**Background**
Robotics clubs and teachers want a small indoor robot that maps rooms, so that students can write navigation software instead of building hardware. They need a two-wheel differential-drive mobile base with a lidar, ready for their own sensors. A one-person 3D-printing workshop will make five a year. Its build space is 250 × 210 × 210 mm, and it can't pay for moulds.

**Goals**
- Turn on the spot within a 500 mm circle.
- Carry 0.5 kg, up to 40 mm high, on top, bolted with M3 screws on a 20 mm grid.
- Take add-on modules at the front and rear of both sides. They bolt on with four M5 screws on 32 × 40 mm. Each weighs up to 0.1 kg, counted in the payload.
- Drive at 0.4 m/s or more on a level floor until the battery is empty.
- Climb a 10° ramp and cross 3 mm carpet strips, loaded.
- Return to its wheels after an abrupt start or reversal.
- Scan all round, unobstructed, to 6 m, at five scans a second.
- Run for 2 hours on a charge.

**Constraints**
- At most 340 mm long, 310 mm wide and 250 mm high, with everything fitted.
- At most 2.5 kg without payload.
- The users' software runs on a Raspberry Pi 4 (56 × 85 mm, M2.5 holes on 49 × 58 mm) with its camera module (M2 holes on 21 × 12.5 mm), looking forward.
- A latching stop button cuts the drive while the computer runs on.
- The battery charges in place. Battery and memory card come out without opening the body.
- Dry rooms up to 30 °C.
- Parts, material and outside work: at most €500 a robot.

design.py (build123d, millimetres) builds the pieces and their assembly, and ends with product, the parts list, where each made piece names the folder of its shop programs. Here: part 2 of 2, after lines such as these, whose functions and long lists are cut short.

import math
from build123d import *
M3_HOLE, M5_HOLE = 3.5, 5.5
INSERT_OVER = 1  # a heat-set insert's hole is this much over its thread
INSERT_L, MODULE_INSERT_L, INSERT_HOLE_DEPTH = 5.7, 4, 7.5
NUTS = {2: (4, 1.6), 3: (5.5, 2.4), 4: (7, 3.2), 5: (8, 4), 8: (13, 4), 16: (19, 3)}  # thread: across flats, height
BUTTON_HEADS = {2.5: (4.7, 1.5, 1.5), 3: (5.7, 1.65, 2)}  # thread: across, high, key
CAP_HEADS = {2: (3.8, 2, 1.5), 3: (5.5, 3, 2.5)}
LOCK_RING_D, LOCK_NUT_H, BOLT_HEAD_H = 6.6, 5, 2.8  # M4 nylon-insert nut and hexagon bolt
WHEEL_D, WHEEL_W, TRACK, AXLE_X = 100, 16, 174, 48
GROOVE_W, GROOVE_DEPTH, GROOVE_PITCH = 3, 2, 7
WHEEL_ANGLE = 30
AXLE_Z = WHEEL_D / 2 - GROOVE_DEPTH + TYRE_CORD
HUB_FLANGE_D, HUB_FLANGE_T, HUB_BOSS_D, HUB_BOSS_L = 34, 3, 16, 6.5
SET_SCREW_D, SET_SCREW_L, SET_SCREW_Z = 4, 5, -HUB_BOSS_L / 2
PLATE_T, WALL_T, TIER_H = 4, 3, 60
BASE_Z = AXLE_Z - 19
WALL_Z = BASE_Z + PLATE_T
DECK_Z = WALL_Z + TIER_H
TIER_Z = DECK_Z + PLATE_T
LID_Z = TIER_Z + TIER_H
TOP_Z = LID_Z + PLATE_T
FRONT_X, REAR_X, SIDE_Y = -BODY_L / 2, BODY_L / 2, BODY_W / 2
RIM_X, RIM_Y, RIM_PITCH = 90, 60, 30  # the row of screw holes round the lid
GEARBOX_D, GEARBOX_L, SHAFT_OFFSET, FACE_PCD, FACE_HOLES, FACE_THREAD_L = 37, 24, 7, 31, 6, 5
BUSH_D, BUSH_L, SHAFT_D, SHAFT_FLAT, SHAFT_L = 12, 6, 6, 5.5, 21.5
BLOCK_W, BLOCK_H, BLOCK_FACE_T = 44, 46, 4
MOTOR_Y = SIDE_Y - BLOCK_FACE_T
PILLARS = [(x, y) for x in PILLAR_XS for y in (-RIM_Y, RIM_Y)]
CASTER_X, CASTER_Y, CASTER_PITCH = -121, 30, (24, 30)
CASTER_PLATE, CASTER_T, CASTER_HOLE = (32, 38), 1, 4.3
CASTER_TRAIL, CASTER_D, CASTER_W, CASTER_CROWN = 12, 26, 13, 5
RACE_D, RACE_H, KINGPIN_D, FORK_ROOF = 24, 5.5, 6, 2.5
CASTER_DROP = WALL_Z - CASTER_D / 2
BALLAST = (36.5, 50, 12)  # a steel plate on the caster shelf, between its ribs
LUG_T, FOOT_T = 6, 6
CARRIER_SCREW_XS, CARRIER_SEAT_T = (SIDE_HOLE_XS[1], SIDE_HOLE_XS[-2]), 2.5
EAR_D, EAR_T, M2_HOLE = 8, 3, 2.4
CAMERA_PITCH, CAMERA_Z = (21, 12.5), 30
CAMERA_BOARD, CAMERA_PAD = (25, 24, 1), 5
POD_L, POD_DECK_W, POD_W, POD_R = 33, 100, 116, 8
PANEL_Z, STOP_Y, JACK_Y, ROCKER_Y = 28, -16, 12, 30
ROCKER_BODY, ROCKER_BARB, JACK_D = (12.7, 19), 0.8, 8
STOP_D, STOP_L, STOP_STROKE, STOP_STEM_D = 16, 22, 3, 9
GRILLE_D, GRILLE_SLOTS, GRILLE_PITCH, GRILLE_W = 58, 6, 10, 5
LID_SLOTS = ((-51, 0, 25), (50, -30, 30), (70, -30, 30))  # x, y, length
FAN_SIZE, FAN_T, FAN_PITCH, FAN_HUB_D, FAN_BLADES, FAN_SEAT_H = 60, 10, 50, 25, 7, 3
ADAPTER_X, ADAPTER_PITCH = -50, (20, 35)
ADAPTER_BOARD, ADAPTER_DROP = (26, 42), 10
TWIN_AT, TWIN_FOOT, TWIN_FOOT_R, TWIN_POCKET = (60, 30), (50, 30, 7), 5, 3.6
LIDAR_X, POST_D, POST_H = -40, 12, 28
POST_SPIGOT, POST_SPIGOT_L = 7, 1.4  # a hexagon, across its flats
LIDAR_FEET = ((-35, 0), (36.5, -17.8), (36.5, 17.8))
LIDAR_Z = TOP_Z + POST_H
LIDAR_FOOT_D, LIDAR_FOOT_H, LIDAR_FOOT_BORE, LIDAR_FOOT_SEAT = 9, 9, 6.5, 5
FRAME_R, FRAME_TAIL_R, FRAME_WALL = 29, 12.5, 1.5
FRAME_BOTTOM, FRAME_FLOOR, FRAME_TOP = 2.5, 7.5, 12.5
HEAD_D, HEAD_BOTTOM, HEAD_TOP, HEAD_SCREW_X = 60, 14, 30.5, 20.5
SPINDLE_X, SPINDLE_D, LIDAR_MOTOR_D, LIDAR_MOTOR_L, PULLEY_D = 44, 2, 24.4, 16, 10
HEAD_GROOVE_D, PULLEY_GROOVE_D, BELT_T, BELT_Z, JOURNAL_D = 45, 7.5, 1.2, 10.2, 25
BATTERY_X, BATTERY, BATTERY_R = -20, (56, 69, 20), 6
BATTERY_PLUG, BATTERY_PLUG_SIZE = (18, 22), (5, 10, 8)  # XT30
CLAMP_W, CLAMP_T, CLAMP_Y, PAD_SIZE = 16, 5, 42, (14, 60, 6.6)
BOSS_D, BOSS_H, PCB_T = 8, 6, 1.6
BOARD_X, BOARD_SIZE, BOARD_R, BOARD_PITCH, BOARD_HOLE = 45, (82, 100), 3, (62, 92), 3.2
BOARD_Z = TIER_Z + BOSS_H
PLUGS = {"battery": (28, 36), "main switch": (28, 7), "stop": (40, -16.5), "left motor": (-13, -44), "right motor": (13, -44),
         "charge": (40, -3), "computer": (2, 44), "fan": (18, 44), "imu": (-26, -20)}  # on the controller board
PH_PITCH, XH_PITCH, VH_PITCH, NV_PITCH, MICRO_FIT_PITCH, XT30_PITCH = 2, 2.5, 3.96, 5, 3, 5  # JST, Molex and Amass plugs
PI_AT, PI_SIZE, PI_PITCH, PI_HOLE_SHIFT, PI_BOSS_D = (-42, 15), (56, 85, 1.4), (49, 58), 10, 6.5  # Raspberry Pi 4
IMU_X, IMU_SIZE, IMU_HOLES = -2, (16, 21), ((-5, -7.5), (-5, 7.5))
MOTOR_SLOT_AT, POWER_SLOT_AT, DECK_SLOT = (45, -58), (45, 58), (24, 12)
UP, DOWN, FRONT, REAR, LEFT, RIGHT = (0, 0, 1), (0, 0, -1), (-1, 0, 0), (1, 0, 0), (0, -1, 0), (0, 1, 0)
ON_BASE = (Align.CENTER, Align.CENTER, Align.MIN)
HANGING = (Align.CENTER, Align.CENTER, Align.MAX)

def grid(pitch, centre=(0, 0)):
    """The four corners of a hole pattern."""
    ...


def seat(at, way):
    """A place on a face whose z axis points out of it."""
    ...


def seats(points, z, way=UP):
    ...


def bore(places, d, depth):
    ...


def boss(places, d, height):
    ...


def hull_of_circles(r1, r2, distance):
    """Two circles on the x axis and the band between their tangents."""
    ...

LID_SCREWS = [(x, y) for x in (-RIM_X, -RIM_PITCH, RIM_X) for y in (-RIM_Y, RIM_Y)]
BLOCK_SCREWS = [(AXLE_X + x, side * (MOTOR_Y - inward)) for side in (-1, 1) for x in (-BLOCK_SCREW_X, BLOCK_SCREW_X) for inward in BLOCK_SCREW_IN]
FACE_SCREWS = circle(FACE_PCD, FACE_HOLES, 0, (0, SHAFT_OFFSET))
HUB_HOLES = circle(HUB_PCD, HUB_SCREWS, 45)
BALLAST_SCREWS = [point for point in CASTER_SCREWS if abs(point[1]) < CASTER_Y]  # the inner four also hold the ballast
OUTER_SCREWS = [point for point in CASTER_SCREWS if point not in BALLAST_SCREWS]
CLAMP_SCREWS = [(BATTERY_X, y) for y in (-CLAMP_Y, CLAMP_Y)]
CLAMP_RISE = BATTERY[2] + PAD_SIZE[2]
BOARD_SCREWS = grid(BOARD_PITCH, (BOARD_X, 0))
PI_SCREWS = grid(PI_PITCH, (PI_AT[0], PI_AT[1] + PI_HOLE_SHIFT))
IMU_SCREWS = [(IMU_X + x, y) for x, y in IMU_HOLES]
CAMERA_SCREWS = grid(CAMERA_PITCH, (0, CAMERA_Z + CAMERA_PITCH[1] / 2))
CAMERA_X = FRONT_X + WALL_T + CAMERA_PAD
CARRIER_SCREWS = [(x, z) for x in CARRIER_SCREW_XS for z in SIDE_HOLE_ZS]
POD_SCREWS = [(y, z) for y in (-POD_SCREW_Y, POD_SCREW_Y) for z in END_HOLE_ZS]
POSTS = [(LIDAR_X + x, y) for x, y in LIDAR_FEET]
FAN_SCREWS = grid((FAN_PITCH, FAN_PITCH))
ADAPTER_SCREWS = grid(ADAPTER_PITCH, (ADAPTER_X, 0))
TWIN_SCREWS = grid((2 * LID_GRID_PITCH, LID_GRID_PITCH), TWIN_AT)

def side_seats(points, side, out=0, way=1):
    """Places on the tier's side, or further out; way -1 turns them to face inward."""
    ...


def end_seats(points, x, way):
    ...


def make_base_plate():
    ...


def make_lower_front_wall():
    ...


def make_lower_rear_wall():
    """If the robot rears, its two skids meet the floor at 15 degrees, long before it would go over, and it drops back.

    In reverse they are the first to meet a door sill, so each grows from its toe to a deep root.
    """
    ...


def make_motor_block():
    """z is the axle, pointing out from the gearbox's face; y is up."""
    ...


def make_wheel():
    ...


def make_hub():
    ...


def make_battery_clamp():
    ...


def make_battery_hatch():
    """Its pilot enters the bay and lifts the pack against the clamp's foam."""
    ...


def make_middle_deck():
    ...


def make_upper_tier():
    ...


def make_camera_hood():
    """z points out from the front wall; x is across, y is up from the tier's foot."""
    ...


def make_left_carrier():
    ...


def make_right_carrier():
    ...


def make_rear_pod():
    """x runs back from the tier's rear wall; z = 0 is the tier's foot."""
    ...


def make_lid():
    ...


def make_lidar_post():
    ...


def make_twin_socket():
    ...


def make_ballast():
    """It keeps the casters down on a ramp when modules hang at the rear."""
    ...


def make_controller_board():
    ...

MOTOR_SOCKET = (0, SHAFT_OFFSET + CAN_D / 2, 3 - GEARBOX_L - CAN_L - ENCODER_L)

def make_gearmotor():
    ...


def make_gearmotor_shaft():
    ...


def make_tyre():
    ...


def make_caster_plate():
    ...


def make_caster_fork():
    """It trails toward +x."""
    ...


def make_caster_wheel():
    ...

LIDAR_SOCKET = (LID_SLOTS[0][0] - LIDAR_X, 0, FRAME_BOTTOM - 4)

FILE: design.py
def make_lidar_frame():
    nose = LIDAR_FEET[0][0]
    with BuildPart() as frame:
        extrude(Plane.XY.offset(FRAME_BOTTOM) * hull_of_circles(FRAME_R - 0.7, FRAME_TAIL_R - 0.2, SPINDLE_X), amount=FRAME_FLOOR - FRAME_BOTTOM, dir=UP)
        extrude(Plane.XY.offset(FRAME_FLOOR) * hull_of_circles(FRAME_R, FRAME_TAIL_R, SPINDLE_X), amount=FRAME_TOP - FRAME_FLOOR, dir=UP)
        with BuildSketch(Plane.XY.offset(FRAME_FLOOR)):
            add(hull_of_circles(FRAME_R - FRAME_WALL, FRAME_TAIL_R - FRAME_WALL, SPINDLE_X))
            with Locations(*LIDAR_FEET[1:]):
                Circle(LIDAR_FOOT_D / 2 + 0.3 + FRAME_WALL, mode=Mode.SUBTRACT)
        extrude(amount=FRAME_TOP, mode=Mode.SUBTRACT)
        bore(seats(LIDAR_FEET[1:], FRAME_TOP), LIDAR_FOOT_D + 0.6, FRAME_TOP - FRAME_FLOOR)
        with BuildSketch(Plane.XY.offset(LIDAR_FOOT_H)):  # ear of the front foot
            Polygon((nose - 2, -3.5), (2 - FRAME_R, -10), (2 - FRAME_R, 10), (nose - 2, 3.5), align=None)
            Circle(FRAME_R - FRAME_WALL, mode=Mode.SUBTRACT)
        extrude(amount=-3)
        boss(seats(LIDAR_FEET, 0), LIDAR_FOOT_D, LIDAR_FOOT_H)
        bore(seats(LIDAR_FEET, LIDAR_FOOT_H), LIDAR_FOOT_BORE, LIDAR_FOOT_H - LIDAR_FOOT_SEAT)
        bore(seats(LIDAR_FEET, LIDAR_FOOT_H), M3_HOLE, LIDAR_FOOT_H)
        bore(seats([(0, 0)], FRAME_FLOOR), JOURNAL_D + 0.1, 4)
        bore(seats([(SPINDLE_X, 0)], FRAME_FLOOR), 3 * SPINDLE_D, FRAME_FLOOR)
        bore(seats([(SPINDLE_X, -8), (SPINDLE_X, 8)], FRAME_FLOOR), 3, 1)  # the motor's screws
        with Locations(LIDAR_SOCKET):
            Box(5, 9, FRAME_BOTTOM - LIDAR_SOCKET[2], align=ON_BASE)  # keyed socket
    return frame.part


def make_lidar_head():
    with BuildPart() as head:
        boss(seats([(0, 0)], HEAD_BOTTOM), HEAD_D, HEAD_TOP - HEAD_BOTTOM)
        fillet(head.edges().sort_by(Axis.Z)[-1], 1)
        with BuildSketch(Plane.XZ):  # belt pulley and journal
            with Locations((0, FRAME_FLOOR + 0.5)):
                Rectangle(HEAD_GROOVE_D / 2 + BELT_T, HEAD_BOTTOM - FRAME_FLOOR - 0.5, align=Align.MIN)
            with Locations((0, FRAME_FLOOR - 3.9)):
                Rectangle(JOURNAL_D / 2, HEAD_BOTTOM, align=Align.MIN)
            with Locations((HEAD_GROOVE_D / 2 + BELT_T, BELT_Z)):
                Rectangle(2 * BELT_T, BELT_T + 0.4, mode=Mode.SUBTRACT)
        revolve(axis=Axis.Z)
        bore(seats([(-HEAD_SCREW_X, 0), (HEAD_SCREW_X, 0)], HEAD_TOP), 5, 2)
        with Locations((-HEAD_D / 2, 0, HEAD_BOTTOM)):  # the cap's seam
            Box(1, 0.4, HEAD_TOP - HEAD_BOTTOM, align=ON_BASE, mode=Mode.SUBTRACT)
        bore([seat((x, HEAD_D / 2, (HEAD_BOTTOM + HEAD_TOP) / 2), RIGHT) for x in (-11, 11)], 9, 8)  # laser and lens
    return head.part


def make_lidar_motor():
    with BuildPart() as motor:
        boss([seat((0, 0, FRAME_BOTTOM), DOWN)], LIDAR_MOTOR_D, LIDAR_MOTOR_L)
        bore(seats([(0, 0)], FRAME_BOTTOM), SPINDLE_D + 0.04, 6)
    return motor.part


def make_lidar_pulley():
    with BuildPart() as pulley:
        with BuildSketch(Plane.XZ):
            with Locations((0, FRAME_FLOOR + 0.5)):
                Rectangle(PULLEY_D / 2, FRAME_TOP - FRAME_FLOOR - 0.5, align=Align.MIN)
            with Locations((0, FRAME_BOTTOM - 5.9)):
                Rectangle(SPINDLE_D / 2, FRAME_TOP - FRAME_BOTTOM + 6.2, align=Align.MIN)
            with Locations((PULLEY_GROOVE_D / 2, BELT_Z)):
                Rectangle(PULLEY_D, BELT_T + 0.4, align=(Align.MIN, Align.CENTER), mode=Mode.SUBTRACT)
        revolve(axis=Axis.Z)
    return pulley.part


def make_lidar_belt():
    with BuildPart() as belt:
        with BuildSketch(Plane.XY.offset(BELT_Z)):
            add(hull_of_circles(HEAD_GROOVE_D / 2 + BELT_T, PULLEY_GROOVE_D / 2 + BELT_T, SPINDLE_X))
            add(hull_of_circles(HEAD_GROOVE_D / 2, PULLEY_GROOVE_D / 2, SPINDLE_X), mode=Mode.SUBTRACT)
        extrude(amount=BELT_T / 2, both=True)
    return belt.part


ADAPTER_SOCKET, ADAPTER_USB = (LID_SLOTS[0][0] - ADAPTER_X, 0, PCB_T + 6), (0, -ADAPTER_BOARD[1] / 2, PCB_T + 1.5)


def make_lidar_adapter():
    with BuildPart() as adapter:
        with BuildSketch():
            RectangleRounded(*ADAPTER_BOARD, 2)
        extrude(amount=PCB_T)
        bore(seats(grid(ADAPTER_PITCH), PCB_T), BOARD_HOLE, PCB_T)
        with Locations(ADAPTER_SOCKET):
            Box(5, 12, 6, align=HANGING)
        with Locations(ADAPTER_USB):
            Box(8, 6, 3, align=(Align.CENTER, Align.MIN, Align.CENTER))
        with Locations((0, 12, PCB_T)):
            Box(5, 5, 1, align=ON_BASE)
    return adapter.part


def make_fan_frame():
    with BuildPart() as frame:
        with BuildSketch():
            RectangleRounded(FAN_SIZE, FAN_SIZE, PLATE_T)
            Circle(GRILLE_D / 2 - 0.5, mode=Mode.SUBTRACT)
        extrude(amount=FAN_T)
        with BuildSketch(Plane.XY.offset(FAN_T)):  # motor plate and struts
            Circle(FAN_HUB_D / 2)
            Rectangle(GRILLE_D, 3)
            Rectangle(3, GRILLE_D)
        extrude(amount=-1.5)
        boss([seat((0, 0, FAN_T), DOWN)], BOSS_D, FAN_T - 2)
        bore(seats(FAN_SCREWS, FAN_T), M3_HOLE, FAN_T)
    return frame.part


def make_fan_rotor():
    with BuildPart() as rotor:
        with PolarLocations(GRILLE_D / 3, FAN_BLADES):
            with Locations((0, 0, 4.2)):
                Box(GRILLE_D / 3, 12, 0.8, rotation=(30, 0, 0))
        Cylinder(GRILLE_D / 2 - 1.5, FAN_T, align=ON_BASE, mode=Mode.INTERSECT)
        boss(seats([(0, 0)], 0.5), FAN_HUB_D, FAN_T - 2.5)
        bore(seats([(0, 0)], FAN_T), BOSS_D + 0.1, FAN_T - 1.9)
    return rotor.part


def make_battery():
    with BuildPart() as pack:  # three 18650 cells and their protection board in a sleeve
        Box(*BATTERY, align=ON_BASE)
        fillet(pack.edges().filter_by(Axis.Y), BATTERY_R)
        with Locations((*BATTERY_PLUG, BATTERY[2])):  # the keyed plug on its short lead
            Box(*BATTERY_PLUG_SIZE, align=ON_BASE)
    return pack.part


def make_battery_pad():
    with BuildPart() as pad:  # 10 mm foam, squeezed by a third
        Box(*PAD_SIZE, align=ON_BASE)
    return pad.part


PI_HEADER, PI_USB, PI_CAMERA, PI_POWER = (24.5, 25, 8.5), (-19, -45, 11.5), (-16.5, -4, 5.5), (-29.25, 31.3, 1.6)
CARD, CARD_OUT = (11, 15, 1), 2.5  # microSD


def make_computer():
    with BuildPart() as pi:
        with BuildSketch():
            RectangleRounded(*PI_SIZE[:2], 3)
        extrude(amount=-PI_SIZE[2])
        bore(seats(grid(PI_PITCH, (0, PI_HOLE_SHIFT)), 0), 2.7, PI_SIZE[2])
        for x, y, size in ((PI_USB[0], -36.25, (13, 17.5, 16)), (-1, -36.25, (13, 17.5, 16)),  # USB
                           (17.75, -34.5, (16, 21, 13.5)),  # Ethernet
                           (PI_HEADER[0], 10, (5, 51, PI_HEADER[2])),  # pin header
                           (*PI_CAMERA[:2], (21, 3, PI_CAMERA[2])), (0, 38.5, (21, 3, 5.5)),  # camera and display
                           (-25.5, PI_POWER[1], (7.5, 9, 3.2)), (-25.5, 16.5, (7.5, 7, 3)), (-25.5, 3, (7.5, 7, 3)),  # USB-C, HDMI
                           (-23, -11.5, (15, 7, 6)), (4.5, -2.5, (15, 10, 1.2)), (4.5, 13, (15, 15, 3.5))):  # audio, memory, processor
            with Locations((x, y)):
                Box(*size, align=ON_BASE)
        with Locations((0, PI_SIZE[1] / 2 + CARD_OUT - CARD[1] / 2, -PI_SIZE[2])):
            Box(*CARD, align=HANGING)
        with Locations((4.5, 13, 3.5)):  # heat sink
            with GridLocations(0, 3, 1, 5):
                Box(14, 1, 5, align=ON_BASE)
    return pi.part


IMU_HEADER = (5, 0, PCB_T + 7)


def make_imu():
    with BuildPart() as imu:
        Box(*IMU_SIZE, PCB_T, align=ON_BASE)
        bore(seats(IMU_HOLES, PCB_T), 3, PCB_T)
        with Locations((0, 0, PCB_T)):
            Box(4, 4, 1, align=ON_BASE)
        with Locations(IMU_HEADER):
            Box(5.8, 12.4, 7, align=HANGING)
    return imu.part


CAMERA_FOOT = CAMERA_Z + CAMERA_PITCH[1] + 2 - CAMERA_BOARD[1]


def make_camera():
    """z is the line of sight; x is across, y is up from the tier's foot."""
    with BuildPart() as camera:
        with Locations((0, CAMERA_FOOT)):
            Box(*CAMERA_BOARD, align=(Align.CENTER, Align.MIN, Align.MAX))
        with Locations((0, CAMERA_FOOT, -CAMERA_BOARD[2])):
            Box(20, 5.5, 2.5, align=(Align.CENTER, Align.MIN, Align.MAX))  # ribbon socket
        with Locations((0, CAMERA_Z)):
            Box(8.5, 8.5, 3, align=ON_BASE)
        boss(seats([(0, CAMERA_Z)], 0), 7, CAMERA_PAD)
        bore(seats(CAMERA_SCREWS, 0), 2.2, CAMERA_BOARD[2])
    return camera.part


def make_main_switch():
    with BuildPart() as rocker:
        Box(*ROCKER_BODY[::-1], 11, align=HANGING)
        with BuildSketch(Plane.XZ):  # clips behind the panel
            Polygon((ROCKER_BODY[1] / 2, -WALL_T), (ROCKER_BODY[1] / 2, -9), (ROCKER_BODY[1] / 2 + ROCKER_BARB, -WALL_T), align=None)
            mirror(about=Plane.YZ)
        extrude(amount=2.5, both=True)
        Box(7.8, 4.8, 17.1, align=HANGING)
        Box(21, 15, 2, align=ON_BASE)
        with BuildSketch(Plane.XZ):
            Polygon((-8.3, 2), (8.3, 2), (8.3, 5.1), (-8.3, 3.1), align=None)
        extrude(amount=5, both=True)
    return rocker.part


def make_charge_socket():
    with BuildPart() as jack:
        boss([seat((0, 0, 0), UP)], 10, 2)
        boss([seat((0, 0, 0), DOWN)], JACK_D, 8)
        boss([seat((0, 0, 0), DOWN)], 6.5, 13)
        bore([seat((0, 0, 2), UP)], 5.6, 10)
        boss([seat((0, 0, -8), UP)], 2, 9)
    return jack.part


def make_stop_switch():
    with BuildPart() as switch:
        boss([seat((0, 0, 0), UP)], STOP_D + 3, 3)
        boss([seat((0, 0, 0), DOWN)], STOP_D, 10)
        boss([seat((0, 0, 0), DOWN)], STOP_D - 2, STOP_L)
        bore([seat((0, 0, 3), UP)], STOP_STEM_D + 0.1, 12)
    return switch.part


def make_stop_button():
    with BuildPart() as button:
        boss([seat((0, 0, 3 + STOP_STROKE), UP)], 24, 7)
        fillet(button.edges().sort_by(Axis.Z)[-1], 4)
        boss([seat((0, 0, 3 + STOP_STROKE), DOWN)], STOP_STEM_D, 11)
    return button.part


# Standard parts

def key_socket(z, across, depth):
    with BuildSketch(Plane.XY.offset(z)) as socket:
        RegularPolygon(across / 2, 6, major_radius=False)
    extrude(socket.sketch, amount=-depth, mode=Mode.SUBTRACT)


def make_button_screw(d, length):
    across, high, key = BUTTON_HEADS[d]
    with BuildPart() as screw:
        with BuildSketch(Plane.XZ):
            with BuildLine():
                shank = Polyline((0.2 * across, high), (0, high), (0, -length), (d / 2, -length), (d / 2, 0), (across / 2, 0), (across / 2, 0.15 * high))
                RadiusArc(shank @ 1, shank @ 0, -0.6 * across)
            make_face()
        revolve(axis=Axis.Z)
        key_socket(high, key, 0.6 * high)
    return screw.part


def make_cap_screw(d, length):
    across, high, key = CAP_HEADS[d]
    with BuildPart() as screw:
        boss([seat((0, 0, 0), UP)], across, high)
        boss([seat((0, 0, 0), DOWN)], d, length)
        key_socket(high, key, high / 2)
    return screw.part


def make_bolt(d, length):
    with BuildPart() as bolt:
        with BuildSketch():
            RegularPolygon(NUTS[d][0] / 2, 6, major_radius=False)
        extrude(amount=BOLT_HEAD_H)
        boss([seat((0, 0, 0), DOWN)], d, length)
    return bolt.part


def make_set_screw():
    with BuildPart() as screw:
        boss([seat((0, 0, 0), DOWN)], SET_SCREW_D, SET_SCREW_L)
        chamfer(screw.edges().sort_by(Axis.Z)[0], 0.45)
        key_socket(0, 2, 2)
    return screw.part


def make_insert(d, length):
    with BuildPart() as insert:
        with BuildSketch():
            Circle((d + INSERT_OVER) / 2)
            Circle(d / 2, mode=Mode.SUBTRACT)
        extrude(amount=-length)
    return insert.part


def make_nut(d):
    with BuildPart() as nut:
        with BuildSketch():
            RegularPolygon(NUTS[d][0] / 2, 6, major_radius=False)
            Circle(d / 2, mode=Mode.SUBTRACT)
        extrude(amount=NUTS[d][1])
    return nut.part


def make_lock_nut(d):
    with BuildPart() as nut:
        add(make_nut(d))
        with BuildSketch():
            Circle(LOCK_RING_D / 2)
            Circle(d / 2, mode=Mode.SUBTRACT)
        extrude(amount=LOCK_NUT_H)
    return nut.part


if __name__ == "__main__":
    # Left first, then right
    motors = [Plane((AXLE_X, side * MOTOR_Y, AXLE_Z), x_dir=(-side, 0, 0), z_dir=(0, side, 0)).location for side in (-1, 1)]
    shafts = [motor * Rot(Z=WHEEL_ANGLE) for motor in motors]
    wheels = [shaft * Pos(Z=(TRACK - WHEEL_W) / 2 - MOTOR_Y) for shaft in shafts]
    forks = [Pos(CASTER_X, side * CASTER_Y, WALL_Z) * Rot(Z=90 * side) for side in (-1, 1)]
    lidar, spindle = Pos(LIDAR_X, 0, LIDAR_Z), Pos(LIDAR_X + SPINDLE_X, 0, LIDAR_Z)
    PANEL_X, FAN_Z, ADAPTER_Z, PI_Z = REAR_X + POD_L, LID_Z - FAN_SEAT_H - FAN_T, LID_Z - ADAPTER_DROP - PCB_T, BOARD_Z + PI_SIZE[2]

    def facing_front(x):
        return Plane((x, 0, TIER_Z), x_dir=LEFT, z_dir=FRONT).location

    def panel(y, x=PANEL_X, way=REAR):
        return seat((x, y, TIER_Z + PANEL_Z), way)

    def carrier_seats(out):
        return [Pos(Z=TIER_Z) * place for side in (-1, 1) for place in side_seats(CARRIER_SCREWS, side, out)]

    def pod_seats(x):
        return [Pos(Z=TIER_Z) * place for place in end_seats(POD_SCREWS, x, REAR)]

    # Screws, nuts and inserts, also where they stand on lid, shelf and carriers
    m3x8, m3x10, m3x16 = (make_button_screw(3, length) for length in (8, 10, 16))
    m2_5x6, cap_m3x8, cap_m3x40, m4x12 = make_button_screw(2.5, 6), make_cap_screw(3, 8), make_cap_screw(3, 40), make_bolt(4, 12)
    insert_m2_5, insert_m3 = make_insert(2.5, MODULE_INSERT_L), make_insert(3, INSERT_L)
    nut_m2, nut_m3, lock_nut = make_nut(2), make_nut(3), make_lock_nut(4)
    m2x12, m4x25, set_screw = make_cap_screw(2, 12), make_bolt(4, 25), make_set_screw()

    block, gearmotor, output, wheel, hub, tyre = make_motor_block(), make_gearmotor(), make_gearmotor_shaft(), make_wheel(), make_hub(), make_tyre()
    caster_plate, caster_fork, caster_wheel, post = make_caster_plate(), make_caster_fork(), make_caster_wheel(), make_lidar_post()

    assembly = Compound(children=[
        Pos(Z=BASE_Z) * make_base_plate(),  # Base plate-1
        Pos(Z=WALL_Z) * make_lower_front_wall(),  # Lower front wall-1
        Pos(Z=WALL_Z) * make_lower_rear_wall(),  # Lower rear wall-1
        Pos(Z=DECK_Z) * make_middle_deck(),  # Middle deck-1
        Pos(Z=TIER_Z) * make_upper_tier(),  # Upper tier-1
        Pos(Z=LID_Z) * make_lid(),  # Lid-1
        Pos(Z=TIER_Z) * make_left_carrier(),  # Left carrier-1
        Pos(Z=TIER_Z) * make_right_carrier(),  # Right carrier-1
        Pos(REAR_X, 0, TIER_Z) * make_rear_pod(),  # Rear pod-1
        facing_front(FRONT_X) * make_camera_hood(),  # Camera hood-1
        Pos(*TWIN_AT, TOP_Z) * make_twin_socket(),  # Twin socket-1
        *[place * post for place in seats(POSTS, TOP_Z)],  # Lidar post
        *[place * block for place in motors],  # Motor block
        *[place * gearmotor for place in motors],  # Gearmotor
        *[place * output for place in shafts],  # Gearmotor shaft
        *[place * wheel for place in wheels],  # Wheel
        *[place * hub for place in wheels],  # Hub
        *[place * Pos(Z=(WHEEL_W + way * GROOVE_PITCH) / 2) * tyre for place in wheels for way in (-1, 1)],  # Tyre
        *[Pos(CASTER_X, y, WALL_Z) * caster_plate for y in (-CASTER_Y, CASTER_Y)],  # Caster plate
        *[place * caster_fork for place in forks],  # Caster fork
        *[place * seat((CASTER_TRAIL, 0, -CASTER_DROP), LEFT) * caster_wheel for place in forks],  # Caster wheel
        Pos(Z=WALL_Z + PLATE_T) * make_ballast(),  # Ballast-1
        lidar * make_lidar_frame(),  # Lidar frame-1
        lidar * make_lidar_head(),  # Lidar head-1
        lidar * make_lidar_belt(),  # Lidar belt-1
        spindle * make_lidar_motor(),  # Lidar motor-1
        spindle * make_lidar_pulley(),  # Lidar pulley-1
        Pos(ADAPTER_X, 0, ADAPTER_Z) * make_lidar_adapter(),  # USB adapter-1
        Pos(Z=FAN_Z) * make_fan_frame(),  # Fan frame-1
        Pos(Z=FAN_Z) * make_fan_rotor(),  # Fan rotor-1
        Pos(BATTERY_X, 0, WALL_Z) * make_battery(),  # Battery-1
        Pos(BATTERY_X, 0, WALL_Z + BATTERY[2]) * make_battery_pad(),  # Foam pad-1
        Pos(BATTERY_X, 0, WALL_Z + CLAMP_RISE) * make_battery_clamp(),  # Battery clamp-1
        Pos(BATTERY_X, 0, BASE_Z) * make_battery_hatch(),  # Battery hatch-1
        Pos(BOARD_X, 0, BOARD_Z) * make_controller_board(),  # Controller board-1
        Pos(*PI_AT, PI_Z) * make_computer(),  # Computer-1
        Pos(IMU_X, 0, BOARD_Z) * make_imu(),  # IMU-1
        facing_front(CAMERA_X) * make_camera(),  # Camera-1
        panel(ROCKER_Y) * Rot(Z=90) * make_main_switch(),  # Main switch-1
        panel(JACK_Y) * make_charge_socket(),  # Charge socket-1
        panel(JACK_Y, PANEL_X - WALL_T, FRONT) * make_nut(JACK_D),  # Socket nut-1
        panel(STOP_Y) * make_stop_switch(),  # Stop switch-1
        panel(STOP_Y) * make_stop_button(),  # Stop button-1
        panel(STOP_Y, PANEL_X - WALL_T, FRONT) * make_nut(STOP_D),  # Stop switch nut-1
        *[place * insert_m3 for place in seats(PILLARS, WALL_Z, DOWN) + seats(PILLARS, DECK_Z)],  # Pillar insert
        *[place * m3x10 for place in seats(PILLARS + BLOCK_SCREWS, BASE_Z, DOWN)],  # Base screw
        *[place * m3x16 for place in seats(PILLARS, TIER_Z + FOOT_T)],  # Tier screw
        *[place * insert_m3 for place in seats(BLOCK_SCREWS, WALL_Z, DOWN)],  # Block insert
        *[motor * place * m3x8 for motor in motors for place in seats(FACE_SCREWS, BLOCK_FACE_T)],  # Motor screw
        *[centre * place * insert_m3 for centre in wheels for place in seats(HUB_HOLES, HUB_FLANGE_T, DOWN)],  # Wheel insert
        *[centre * place * m3x8 for centre in wheels for place in seats(HUB_HOLES, 0, DOWN)],  # Hub screw
        *[centre * seat((0, SHAFT_D / 2 - SHAFT_FLAT - SET_SCREW_L, SET_SCREW_Z), LEFT) * set_screw for centre in wheels],  # Set screw
        *[place * Rot(Z=30) * lock_nut for place in seats(OUTER_SCREWS, WALL_Z + PLATE_T) + seats(BALLAST_SCREWS, WALL_Z + PLATE_T + BALLAST[2])],  # Caster nut
        *[place * Rot(Z=30) * m4x12 for place in seats(OUTER_SCREWS, WALL_Z - CASTER_T, DOWN)],  # Caster screw
        *[place * Rot(Z=30) * m4x25 for place in seats(BALLAST_SCREWS, WALL_Z - CASTER_T, DOWN)],  # Ballast screw
        *[place * insert_m3 for place in seats(CLAMP_SCREWS, WALL_Z + CLAMP_RISE) + seats(CLAMP_SCREWS, BASE_Z, DOWN)],  # Bay insert
        *[place * m3x10 for place in seats(CLAMP_SCREWS, WALL_Z + CLAMP_RISE + CLAMP_T)],  # Clamp screw
        *[place * m3x8 for place in seats(CLAMP_SCREWS, BASE_Z - WALL_T, DOWN)],  # Hatch screw
        *[place * insert_m3 for place in seats(BOARD_SCREWS, BOARD_Z)],  # Deck insert
        *[place * m3x8 for place in seats(BOARD_SCREWS, BOARD_Z + PCB_T)],  # Board screw
        *[place * insert_m2_5 for place in seats(PI_SCREWS + IMU_SCREWS, BOARD_Z)],  # Module insert
        *[place * m2_5x6 for place in seats(PI_SCREWS, PI_Z) + seats(IMU_SCREWS, BOARD_Z + PCB_T)],  # Module screw
        *[place * insert_m3 for place in carrier_seats(0) + pod_seats(REAR_X)],  # Wall insert
        *[place * cap_m3x8 for place in carrier_seats(CARRIER_SEAT_T)],  # Wall screw
        *[place * cap_m3x40 for place in pod_seats(PANEL_X)],  # Pod screw
        *[facing_front(FRONT_X) * place * Rot(Z=30) * nut_m2 for place in seats(CAMERA_SCREWS, EAR_T, DOWN)],  # Hood nut
        *[facing_front(CAMERA_X) * place * m2x12 for place in seats(CAMERA_SCREWS, -CAMERA_BOARD[2], DOWN)],  # Camera screw
        *[place * insert_m3 for place in seats(LID_SCREWS, LID_Z)],  # Lug insert
        *[place * m3x10 for place in seats(LID_SCREWS, TOP_Z)],  # Lid screw
        *[place * insert_m3 for place in seats(POSTS, TOP_Z - POST_SPIGOT_L, DOWN) + seats(POSTS, LIDAR_Z)],  # Post insert
        *[place * m3x8 for place in seats(POSTS, LID_Z, DOWN)],  # Post screw
        *[place * m3x10 for place in seats(POSTS, LIDAR_Z + LIDAR_FOOT_SEAT)],  # Lidar screw
        *[place * insert_m3 for place in seats(FAN_SCREWS, LID_Z - FAN_SEAT_H, DOWN) + seats(ADAPTER_SCREWS, LID_Z - ADAPTER_DROP, DOWN)],  # Lid insert
        *[place * m3x16 for place in seats(FAN_SCREWS, FAN_Z, DOWN)],  # Fan screw
        *[place * m3x8 for place in seats(ADAPTER_SCREWS, ADAPTER_Z, DOWN)],  # Adapter screw
        *[place * Rot(Z=30) * nut_m3 for place in seats(TWIN_SCREWS, TOP_Z + TWIN_FOOT[2] - TWIN_POCKET)],  # Twin nut
        *[place * m3x10 for place in seats(TWIN_SCREWS, LID_Z, DOWN)],  # Twin screw
    ])

    def copies(piece, first, last=None):
        return [f"{piece}-{k}" for k in range(first, (last or first) + 1)]

    def put(names, way=None, travel=30):
        return {"put": names, "from": list(way), "travel": travel} if way else {"put": names}

    def group(name, *steps):
        return {"group": name, "steps": list(steps)}

    def pressed(names, host):
        return [[name, host, "press"] for name in names]

    def printed(folder, material="PETG"):
        return {"folder": folder, "material": material, "finish": "#8f93ab plastic"}

    def unit(name, finish, material, grams, **more):
        return {"bought": name, "finish": finish, "material": material, "grams": grams, **more}

    def zinc(name):
        return {"bought": name, "finish": "zinc steel"}

    def thread(male, d, pitch, start, end):
        return {"male": male, "d": d, "pitch": pitch, "from": list(start), "to": list(end)}

    def lead(d, colour, *points):
        return {"d": d, "finish": f"{colour} rubber", "through": [["chassis", list(at), list(way)] for at, way in points]}

    def cores(gauges, step, *points):
        """Cores that run side by side, a step apart; gauges: each one's diameter and colour."""
        shifts = [Vector(step) * (k - (len(gauges) - 1) / 2) for k in range(len(gauges))]
        return [lead(*gauge, *[(tuple(Vector(at) + shift), way) for at, way in points]) for gauge, shift in zip(gauges, shifts)]

    def pair(d):
        return [(d, "red"), (d, "black")]

    def plug(name):
        return (BOARD_X + PLUGS[name][0], PLUGS[name][1], BOARD_Z + PCB_T)

    def above(point, z):
        return (point[0], point[1], z)

    def arch(start, end, z):
        """From a lead that rises at start, over in a half circle, and down to end."""
        across = Vector(end[0] - start[0], end[1] - start[1])
        crest = Vector(*above(start, z + min(across.length / 2, 12))) + across / 2
        return [(above(start, z), UP), (tuple(crest), tuple(across.normalized())), (above(end, z), DOWN), (end, DOWN)]

    def drive_steps(k, side):
        return [group(f"drive {k}", put(copies("Motor block", k)), put(copies("Block insert", 4 * k - 3, 4 * k), DOWN),
                      put(copies("Gearmotor", k) + copies("Gearmotor shaft", k), (0, -side, 0), 60),
                      put(copies("Motor screw", 6 * k - 5, 6 * k), (0, side, 0))),
                put([f"@drive {k}"], (0, side, 0), 75), put(copies("Base screw", 4 * k + 3, 4 * k + 6), DOWN)]

    def wheel_steps(k, side):
        inward, turn = (0, -side, 0), math.radians(WHEEL_ANGLE)
        return [group(f"wheel {k}", put(copies("Wheel", k)), put(copies("Wheel insert", 4 * k - 3, 4 * k), inward),
                      put(copies("Hub", k), inward), put(copies("Hub screw", 4 * k - 3, 4 * k), inward),
                      {"put": copies("Tyre", 2 * k - 1, 2 * k), "in_place": "opened"}),  # closed rings, stretched over the rim
                put([f"@wheel {k}"], (0, side, 0), 40), put(copies("Set screw", k), (-side * math.sin(turn), 0, -math.cos(turn)), 10)]

    def wheel_body(k):
        return (copies("Gearmotor shaft", k) + copies("Wheel", k) + copies("Hub", k) + copies("Set screw", k) + copies("Tyre", 2 * k - 1, 2 * k)
                + copies("Wheel insert", 4 * k - 3, 4 * k) + copies("Hub screw", 4 * k - 3, 4 * k))

    def motor_lead(side, name):
        start = tuple((motors[side > 0] * Pos(*MOTOR_SOCKET)).position)
        riser, run = (MOTOR_SLOT_AT[0] + 4.5 * side, MOTOR_SLOT_AT[1]), DECK_Z - 9 + 2 * side
        return cores([(1.3, "red"), (2.2, "blue"), (1.3, "white")], (XH_PITCH, 0, 0),  # the encoder's four-core lead between the motor's two
                     (start, UP), ((AXLE_X + side, start[1] - 12, run), LEFT), ((riser[0], riser[1] + 12, run), LEFT),
                     (above(riser, TIER_Z + 1), UP), *arch(riser, plug(name), BOARD_Z + 16))

    def battery_lead():
        """It is folded once, so that the pack can be let down out of its bay and unplugged."""
        x, y, z = BATTERY_X + BATTERY_PLUG[0], BATTERY_PLUG[1], WALL_Z + BATTERY[2] + BATTERY_PLUG_SIZE[2]
        riser = (POWER_SLOT_AT[0] - 5, POWER_SLOT_AT[1])
        return [((x, y, z), UP), ((x - 9, y, z + 10), FRONT), ((x - 28, y, z + 10), FRONT), ((x - 36, y, z + 18), UP), ((x - 28, y, z + 26), REAR),
                ((x, y, z + 25), REAR), ((riser[0] - 8, riser[1] - 9, DECK_Z - 9), (1, 1, 0)), (above(riser, TIER_Z), UP),
                *arch(riser, plug("battery"), BOARD_Z + 22)]

    def panel_lead(name, y, depth):
        """Up from the board and back through the tier's window to a part in the pod's panel, whose tags stand so deep."""
        start, end = plug(name), (PANEL_X - depth, y, PANEL_LEAD_Z)
        share = (REAR_X - start[0]) / (end[0] - start[0])
        return [(start, UP), (above(start, PANEL_LEAD_Z - 7), UP),
                ((REAR_X - WALL_T, start[1] + share * (y - start[1]), PANEL_LEAD_Z + 3), (end[0] - start[0], y - start[1], 0)), (end, REAR)]

    GEARMOTOR = "DC gear motor JGB37-520 12 V 90:1 110 rpm, 3.2 A stall, with Hall encoder and suppression capacitors"
    CASTER = "swivel caster 1 inch, plate 38 x 32"
    LIDAR = "lidar scanner YDLIDAR X2 5 V 2 W, with belt motor and angle encoder"
    FAN = "fan 60 x 60 x 10 with brushless motor, 5 V 0.8 W"
    STOP = "latching mushroom stop switch 16 mm, normally closed, 24 V 5 A"
    SIDES = ((1, -1, "left"), (2, 1, "right"))
    SHOW_RUN = 400
    caster_turns = math.degrees(SHOW_RUN / (CASTER_D / 2))
    PANEL_LEAD_Z = TIER_Z + PANEL_Z
    pi_header = (PI_AT[0] + PI_HEADER[0], PI_AT[1] + PI_HEADER[1], PI_Z + PI_HEADER[2])
    computer_power, computer_link = (tuple(Vector(plug("computer")) + Vector(way * MICRO_FIT_PITCH, 0)) for way in (1, -1))
    pi_power = (PI_AT[0] + PI_POWER[0], PI_AT[1] + PI_POWER[1], PI_Z + PI_POWER[2])
    pi_usb = (PI_AT[0] + PI_USB[0], PI_AT[1] + PI_USB[1], PI_Z + PI_USB[2])
    pi_camera = (PI_AT[0] + PI_CAMERA[0], PI_AT[1] + PI_CAMERA[1], PI_Z + PI_CAMERA[2])
    imu_header = (IMU_X + IMU_HEADER[0], 0, BOARD_Z + IMU_HEADER[2])
    adapter_usb = (ADAPTER_X, ADAPTER_USB[1], ADAPTER_Z + ADAPTER_USB[2])
    ribbon_x = CAMERA_X + CAMERA_BOARD[2] + 1.2

    product = {
        "name": "Indabot Junior, differential-drive mobile robot base with lidar",
        "yearly": 5,
        "pieces": {
            "Base plate": printed("base_plate"),
            "Lower front wall": printed("lower_front_wall"),
            "Lower rear wall": printed("lower_rear_wall"),
            "Middle deck": printed("middle_deck"),
            "Upper tier": printed("upper_tier"),
            "Lid": printed("lid"),
            "Left carrier": printed("left_carrier", "PA12"),  # both carriers are longer than a filament printer's bed
            "Right carrier": printed("right_carrier", "PA12"),
            "Rear pod": printed("rear_pod"),
            "Camera hood": printed("camera_hood"),
            "Twin socket": printed("twin_socket"),
            "Lidar post": printed("lidar_post"),
            "Motor block": printed("motor_block"),
            "Wheel": printed("wheel"),

            "Battery clamp": printed("battery_clamp"),
            "Battery hatch": printed("battery_hatch"),
            "Hub": {"folder": "hub", "material": "aluminium 6061-T6", "finish": "aluminium"},
            "Ballast": {"folder": "ballast", "material": "steel", "finish": "#77777a paint"},
            "Controller board": {"folder": "controller_board", "material": "FR4", "finish": "green plastic"},
            "Gearmotor": unit(GEARMOTOR, "steel", "steel", 158, threads=[thread(False, 3, 0.5, (x, y, 0), (x, y, -FACE_THREAD_L)) for x, y in FACE_SCREWS]),
            "Gearmotor shaft": unit(GEARMOTOR, "steel", "steel", 7),
            "Tyre": unit("O-ring 90 x 3, stretched on as a tyre", "#7d8094 rubber", "rubber NBR", 2.6),
            "Caster plate": unit(CASTER, "#77777a paint", "steel", 11),
            "Caster fork": unit(CASTER, "#77777a paint", "steel", 12),
            "Caster wheel": unit(CASTER, "#8c8c8c plastic", "PA6", 5),
            "Lidar frame": unit(LIDAR, "#242424 plastic", "ABS", 52),
            "Lidar head": unit(LIDAR, "#232a78 plastic", "ABS", 50),
            "Lidar belt": unit(LIDAR, "black rubber", "rubber", 0.3),
            "Lidar motor": unit(LIDAR, "#8a8272 paint", "steel", 23),
            "Lidar pulley": unit(LIDAR, "#d8d8d4 plastic", "acetal (POM)", 0.7),
            "USB adapter": unit("USB serial adapter board CP2102, 5 V", "#3a3c46 plastic", "FR4", 5),
            "Fan frame": unit(FAN, "black plastic", "PBT-GF30", 18),
            "Fan rotor": unit(FAN, "black plastic", "PBT-GF30", 8),
            "Battery": unit("lithium-ion battery pack 3S 11.1 V 3 Ah with protection board and thermistor", "#6a6d80 plastic", "PVC", 160),
            "Foam pad": unit("self-adhesive foam pad 60 x 14 x 10", "black rubber", "foam", 1),
            "Computer": unit("Raspberry Pi 4 computer board 5 V 5 W with heat sink", "#1f7a3c plastic", "FR4", 50),
            "IMU": unit("IMU sensor module GY-521 MPU-6050, 3.3 V", "#1c4fa0 plastic", "FR4", 3),
            "Camera": unit("Raspberry Pi camera module OV5647", "#1f5a34 plastic", "FR4", 3),
            "Main switch": {"bought": "SWITCH rocker"},
            "Charge socket": {"bought": "JACK 5.5x2.1"},
            "Socket nut": {"bought": "ISO4035 M8x1"},
            "Stop switch": unit(STOP, "black plastic", "PA6", 9, threads=[thread(True, STOP_D, 1, (0, 0, 0), (0, 0, -10))]),
            "Stop button": unit(STOP, "#c0281e plastic", "PA6", 3),
            "Stop switch nut": unit("panel nut M16 x 1", "black plastic", "PA6", 0.5, threads=[thread(False, STOP_D, 1, (0, 0, 0), (0, 0, NUTS[STOP_D][1]))]),
            **{f"{name} insert": {"bought": f"INSERT M3x{INSERT_L}"} for name in ("Pillar", "Block", "Wheel", "Bay", "Deck", "Wall", "Lug", "Post", "Lid")},
            "Module insert": {"bought": f"INSERT M2.5x{MODULE_INSERT_L}"},
            # Motor, hub, base, wall, pod and set screws have a nylon locking patch on the thread
            # M3 screws that bear on a print are tightened to 0.15 N m.
            **{f"{name} screw": zinc("ISO7380 M3x8") for name in ("Motor", "Hub", "Hatch", "Board", "Adapter", "Post")},
            **{f"{name} screw": zinc("ISO7380 M3x10") for name in ("Base", "Clamp", "Lid", "Twin")},
            **{f"{name} screw": zinc("ISO7380 M3x16") for name in ("Tier", "Fan")},
            "Lidar screw": {"bought": "ISO7380 M3x10"},
            "Module screw": zinc("ISO7380 M2.5x6"),
            "Caster screw": zinc("ISO4017 M4x12"),
            "Ballast screw": zinc("ISO4017 M4x25"),
            "Wall screw": zinc("ISO4762 M3x8"),
            "Pod screw": zinc("ISO4762 M3x40"),
            "Camera screw": zinc("ISO4762 M2x12"),
            "Caster nut": {"bought": "ISO10511 M4"},
            "Set screw": {"bought": "ISO4026 M4x5"},
            "Hood nut": {"bought": "ISO4032 M2"},
            "Twin nut": {"bought": "ISO4032 M3"},
        },
        "bodies": {
            "chassis": ["Base plate-1"],
            **{f"{name} wheel": wheel_body(k) for k, _, name in SIDES},
            **{f"{name} fork": copies("Caster fork", k) for k, _, name in SIDES},
            **{f"{name} caster wheel": copies("Caster wheel", k) for k, _, name in SIDES},
            "lidar head": ["Lidar head-1"],
            "lidar pulley": ["Lidar pulley-1"],
            "fan rotor": ["Fan rotor-1"],
            "stop button": ["Stop button-1"],
        },
        "joins": [
            *pressed(copies("Pillar insert", 1, 4) + copies("Pillar insert", 7, 10), "Lower front wall-1"),
            *pressed(copies("Pillar insert", 5, 6) + copies("Pillar insert", 11, 12), "Lower rear wall-1"),
            *[join for k in (1, 2) for join in pressed(copies("Block insert", 4 * k - 3, 4 * k), f"Motor block-{k}")],
            *[join for k in (1, 2) for join in pressed(copies("Wheel insert", 4 * k - 3, 4 * k) + copies("Tyre", 2 * k - 1, 2 * k), f"Wheel-{k}")],
            *[join for k in (1, 2, 3) for join in pressed(copies("Post insert", k) + copies("Post insert", k + 3), f"Lidar post-{k}")],
            *pressed(copies("Bay insert", 1, 4), "Base plate-1"),
            *pressed(copies("Deck insert", 1, 4) + copies("Module insert", 1, 6), "Middle deck-1"),
            *pressed(copies("Lid insert", 1, 8), "Lid-1"),
            *pressed(copies("Lug insert", 1, 6) + copies("Wall insert", 1, 12), "Upper tier-1"),
            ["Main switch-1", "Rear pod-1", "snap"],
            ["Foam pad-1", "Battery clamp-1", "glue"],
        ],
        "joints": [
            *[{"name": f"{name} wheel", "type": "hinge", "on": "chassis", "moves": f"{name} wheel", "at": [AXLE_X, side * TRACK / 2, AXLE_Z], "axis": LEFT} for _, side, name in SIDES],
            *[{"name": f"{name} swivel", "type": "hinge", "on": "chassis", "moves": f"{name} fork", "at": [CASTER_X, side * CASTER_Y, WALL_Z - CASTER_T - RACE_H], "axis": UP} for _, side, name in SIDES],
            *[{"name": f"{name} caster", "type": "hinge", "on": f"{name} fork", "moves": f"{name} caster wheel",
               "at": [CASTER_X, side * (CASTER_Y + CASTER_TRAIL), CASTER_D / 2], "axis": [side, 0, 0]} for _, side, name in SIDES],
            {"name": "lidar", "type": "hinge", "on": "chassis", "moves": "lidar head", "at": [LIDAR_X, 0, LIDAR_Z + FRAME_FLOOR], "axis": UP},
            {"name": "lidar pulley", "type": "hinge", "on": "chassis", "moves": "lidar pulley", "at": [LIDAR_X + SPINDLE_X, 0, LIDAR_Z], "axis": UP},
            {"name": "fan", "type": "hinge", "on": "chassis", "moves": "fan rotor", "at": [0, 0, FAN_Z + FAN_T / 2], "axis": UP},
            {"name": "stop", "type": "slide", "on": "chassis", "moves": "stop button", "at": [PANEL_X, STOP_Y, PANEL_LEAD_Z], "axis": FRONT,
             "range": [0, STOP_STROKE], "holds_by": ["Stop switch-1", "Stop button-1"]},  # a twist lets its latch go
        ],
        "stops": [{"joint": "stop", "at": STOP_STROKE, "between": ["Stop button-1", "Stop switch-1"]}],
        "couples": [{"follows": "lidar pulley", "drive": "lidar", "between": ["Lidar pulley-1", "Lidar head-1"], "belt": "Lidar belt-1"}],
        # A wheel gives its rated torque at 77 rpm on 11.1 V. The Pico ramps at 0.3 m/s2; past 4.1, or against an obstacle, the casters lift until the skids bear.
        "drives": [
            *[{"joint": f"{name} wheel", "by": [f"Gearmotor-{k}", f"Gearmotor shaft-{k}"], "rated": 0.5, "peak": 1.0, "speed": 460, "brake": False} for k, _, name in SIDES],
            {"joint": "lidar", "by": ["Lidar motor-1", "Lidar pulley-1"], "rated": 0.005, "peak": 0.012, "speed": 2160, "brake": False},
            {"joint": "fan", "by": ["Fan frame-1", "Fan rotor-1"], "rated": 0.001, "peak": 0.002, "speed": 18000, "brake": False},
        ],
        "tools": [{"on": "Lid-1", "at": [0, -RIM_Y / 2 - 15, TOP_Z], "payload_kg": 0.5}],
        "carries": [{"on": ["Lid-1"], "newtons": 5}],
        "rolls": {"along": FRONT, "wheels": [[f"{name} wheel", f"Tyre-{2 * k}"] for k, _, name in SIDES]},
        # Rails: the pack gives 11.1 V (9 to 12.6), through a 7.5 A fuse, the main switch and a reverse polarity FET.
        #   Motor rail: 11.1 V, 4 A at most, behind the stop switch and a soft-start FET, which fills its capacitors with about 1 A when the stop is let go.
        #     While the stop is open the pack can't take the motors' braking current, so a surge diode of the rail's own holds it under 17 V.
        #   5 V, 5 A: TPS54560 on the controller board, for computer, lidar, fan and Pico.
        #   3.3 V, 0.1 A: AP2112K from the 5 V rail, for the encoders and the IMU (25 mA).
        # Each gearmotor: a DRV8871 limited to 2 A, and two Pico inputs for its encoder, by one six-way plug. No brakes.
        # Stop switch and main switch: a twin lead each. Fan: the 5 V rail, behind a 0.5 A fuse. IMU: the Pico's I2C, by a four-core lead, pin for pin.
        # Computer: 5 V by a USB-C plug; the serial link by two cores to its pin header, each behind 1k. Camera: its ribbon to the computer.
        # Lidar, with its motor and encoder: its lead to the USB adapter, and a USB lead to the computer.
        # Charge socket: for the pack's 12.6 V, 1 A constant-current, constant-voltage charger. A FET shuts out any supply over 13.2 V; a diode and a 1.5 A
        #   resettable fuse follow, so the socket is never live and the cells stop at 4.1 V (30 Wh). The pack's own board watches its cells and thermistor.
        # No lead fits another's header: battery XT30, main switch VH, stop NV, computer Micro-Fit, fan PH; charge, IMU and motors XH of 2, 4 and 6 ways.
        "cables": [
            *[core for _, side, name in SIDES for core in motor_lead(side, f"{name} motor")],
            *cores(pair(2), (0, XT30_PITCH, 0), *battery_lead()),
            *cores(pair(1.3), (0, -XH_PITCH, 0), *panel_lead("charge", JACK_Y, 13)),
            *cores(pair(2), (0, VH_PITCH, 0), *panel_lead("main switch", ROCKER_Y, 17.1)),
            *cores(pair(2), (0, NV_PITCH, 0), *panel_lead("stop", STOP_Y, STOP_L)),
            *cores(pair(1.6), (0, 1.7, 0), (computer_power, UP), (above(computer_power, BOARD_Z + 24), UP), ((BOARD_X - 8, pi_power[1], BOARD_Z + 32), FRONT),
                   ((pi_power[0] - 6, pi_power[1], BOARD_Z + 28), FRONT), ((pi_power[0] - 18, pi_power[1], BOARD_Z + 15), DOWN),
                   ((pi_power[0] - 8, *pi_power[1:]), REAR), (pi_power, REAR)),
            *cores([(1.3, "yellow"), (1.3, "green")], (0, 1.4, 0), (computer_link, UP), *arch(computer_link, pi_header, BOARD_Z + 16)),
            *cores([*pair(1), (1, "yellow"), (1, "blue")], (0.8, 0.8, 0), (plug("imu"), UP), *arch(plug("imu"), imu_header, BOARD_Z + 14)),
            # The fan's lead and the USB lead have a fold each, so that the lid can be lifted and unplugged.
            *cores(pair(1.2), (0, 1.5, 0), (plug("fan"), UP), (above(plug("fan"), BOARD_Z + 16), UP), ((BOARD_X + 9, 30, FAN_Z - 15), (-1, -1, 0)),
                   ((BOARD_X - 3, 14, FAN_Z - 15), (-1, -0.5, 0)), ((BOARD_X - 9, 11, FAN_Z - 10), UP), ((BOARD_X - 3, 10, FAN_Z - 5), REAR),
                   ((BOARD_X + 30, 10, FAN_Z - 5), REAR), ((BOARD_X + 35, 10, FAN_Z), UP), ((BOARD_X + 30, 10, FAN_Z + FAN_T / 2), FRONT),
                   ((FAN_SIZE / 2, 10, FAN_Z + FAN_T / 2), FRONT)),
            lead(2, "#6c7084", ((LIDAR_X + LIDAR_SOCKET[0], 0, LIDAR_Z + LIDAR_SOCKET[2]), DOWN), ((ADAPTER_X + ADAPTER_SOCKET[0], 0, ADAPTER_Z + ADAPTER_SOCKET[2]), DOWN)),
            lead(3, "black", (adapter_usb, LEFT), ((ADAPTER_X, -39, adapter_usb[2]), LEFT), ((ADAPTER_X + 12, -51, FAN_Z), REAR), ((-12, -51, FAN_Z), REAR),
                 ((2, -53, FAN_Z - 14), DOWN), ((-12, -56, pi_usb[2]), FRONT), ((pi_usb[0] + 12, -58, pi_usb[2]), FRONT),
                 ((pi_usb[0], -46, pi_usb[2]), RIGHT), (pi_usb, RIGHT)),
            lead(0.3, "white", ((ribbon_x, 0, TIER_Z + CAMERA_FOOT), DOWN), ((ribbon_x + 6, 2, TIER_Z + 10), REAR), ((ribbon_x + 13, 4, TIER_Z + 18), UP),
                 *arch((ribbon_x + 13, 4), pi_camera, TIER_Z + 22)),
        ],
        "order": [
            put(["Base plate-1"]),
            put(copies("Bay insert", 1, 2), UP),
            put(copies("Bay insert", 3, 4), DOWN),
            group("clamp", put(["Battery clamp-1"]), put(["Foam pad-1"], DOWN)),
            put(["@clamp"], UP),
            put(copies("Clamp screw", 1, 2), UP),
            group("front wall", put(["Lower front wall-1"]), put(copies("Pillar insert", 1, 4), DOWN),
                  put(copies("Pillar insert", 7, 10), UP), put(["Ballast-1"], UP),
                  *[put(copies("Caster plate", k) + copies("Caster fork", k) + copies("Caster wheel", k), DOWN) for k in (1, 2)],
                  # the fork is swivelled aside for each bolt, whose head a spanner holds while the nut is driven from above
                  put(copies("Caster screw", 1, 4) + copies("Ballast screw", 1, 4), DOWN), put(copies("Caster nut", 1, 8), UP)),
            put(["@front wall"], UP, 90),
            group("rear wall", put(["Lower rear wall-1"]), put(copies("Pillar insert", 5, 6), DOWN), put(copies("Pillar insert", 11, 12), UP)),
            put(["@rear wall"], UP, 90),
            put(copies("Base screw", 1, 6), DOWN),
            *drive_steps(1, -1),
            *drive_steps(2, 1),
            *wheel_steps(1, -1),
            *wheel_steps(2, 1),
            group("deck", put(["Middle deck-1"]), put(copies("Deck insert", 1, 4) + copies("Module insert", 1, 6), UP),
                  put(["Controller board-1", "Computer-1", "IMU-1"], UP), put(copies("Board screw", 1, 4) + copies("Module screw", 1, 6), UP)),
            put(["@deck"], UP),
            group("pod", put(["Rear pod-1"]), put(["Main switch-1", "Charge socket-1"], REAR),
                  put(["Stop switch-1", "Stop button-1"], REAR), put(["Socket nut-1", "Stop switch nut-1"], FRONT, 40)),
            group("tier", put(["Upper tier-1"]), put(copies("Lug insert", 1, 6), UP),
                  put(copies("Wall insert", 1, 4), LEFT), put(copies("Wall insert", 5, 8), RIGHT), put(copies("Wall insert", 9, 12), REAR),
                  put(["Camera hood-1"], FRONT), put(copies("Hood nut", 1, 4), FRONT), put(["Camera-1"], REAR), put(copies("Camera screw", 1, 4), REAR),
                  put(["Left carrier-1"], LEFT), put(copies("Wall screw", 1, 4), LEFT), put(["Right carrier-1"], RIGHT), put(copies("Wall screw", 5, 8), RIGHT)),
            put(["@tier"], UP, 60),
            put(copies("Tier screw", 1, 6), UP, 80),
            put(["@pod"], REAR, 60),
            put(copies("Pod screw", 1, 4), REAR, 60),
            *[step for k in (1, 2, 3) for step in [group(f"post {k}", put(copies("Lidar post", k)), put(copies("Post insert", k), DOWN), put(copies("Post insert", k + 3), UP))]],
            group("lid", put(["Lid-1"]), put(copies("Lid insert", 1, 8), DOWN), *[put([f"@post {k}"], UP) for k in (1, 2, 3)], put(copies("Post screw", 1, 3), DOWN),
                  put(["Twin socket-1"], UP), put(copies("Twin nut", 1, 2), UP), {"put": copies("Twin nut", 3, 4), "path": [[0, 0, TWIN_POCKET + 0.2], [15, 0, 0]]},
                  put(copies("Twin screw", 1, 4), DOWN), put(["Fan frame-1", "Fan rotor-1"], DOWN), put(["USB adapter-1"], DOWN),
                  put(copies("Fan screw", 1, 4) + copies("Adapter screw", 1, 4), DOWN),
                  put(["Lidar frame-1", "Lidar head-1", "Lidar belt-1", "Lidar motor-1", "Lidar pulley-1"], UP), put(copies("Lidar screw", 1, 3), UP, 40)),
            put(["@lid"], UP, 40),
            put(copies("Lid screw", 1, 6), UP),
            put(["Battery-1"], DOWN, 40),
            put(["Battery hatch-1"], DOWN),
            put(copies("Hatch screw", 1, 2), DOWN),
        ],
        "show": [
            {"move": {"lidar": 720, "fan": 1440, "left swivel": 90, "right swivel": -90}, "seconds": 1},
            {"move": {"roll": SHOW_RUN, "left caster": caster_turns, "right caster": -caster_turns, "lidar": 2160, "fan": 4320}, "seconds": 2, "steady": True},
            {"move": {"left swivel": 270, "right swivel": -270, "lidar": 2880, "fan": 5760}, "seconds": 1},
            {"move": {"roll": 0, "left caster": 2 * caster_turns, "right caster": -2 * caster_turns, "lidar": 4320, "fan": 8640}, "seconds": 2, "steady": True},
            {"move": {"stop": STOP_STROKE, "lidar": 4680, "fan": 9360}, "seconds": 0.5, "steady": True},
        ],
        "spec": {"size": [292, 276, 223], "volts": 11.1, "watts": 12, "run_hours": 2,
                 "grams": 2300},
    }
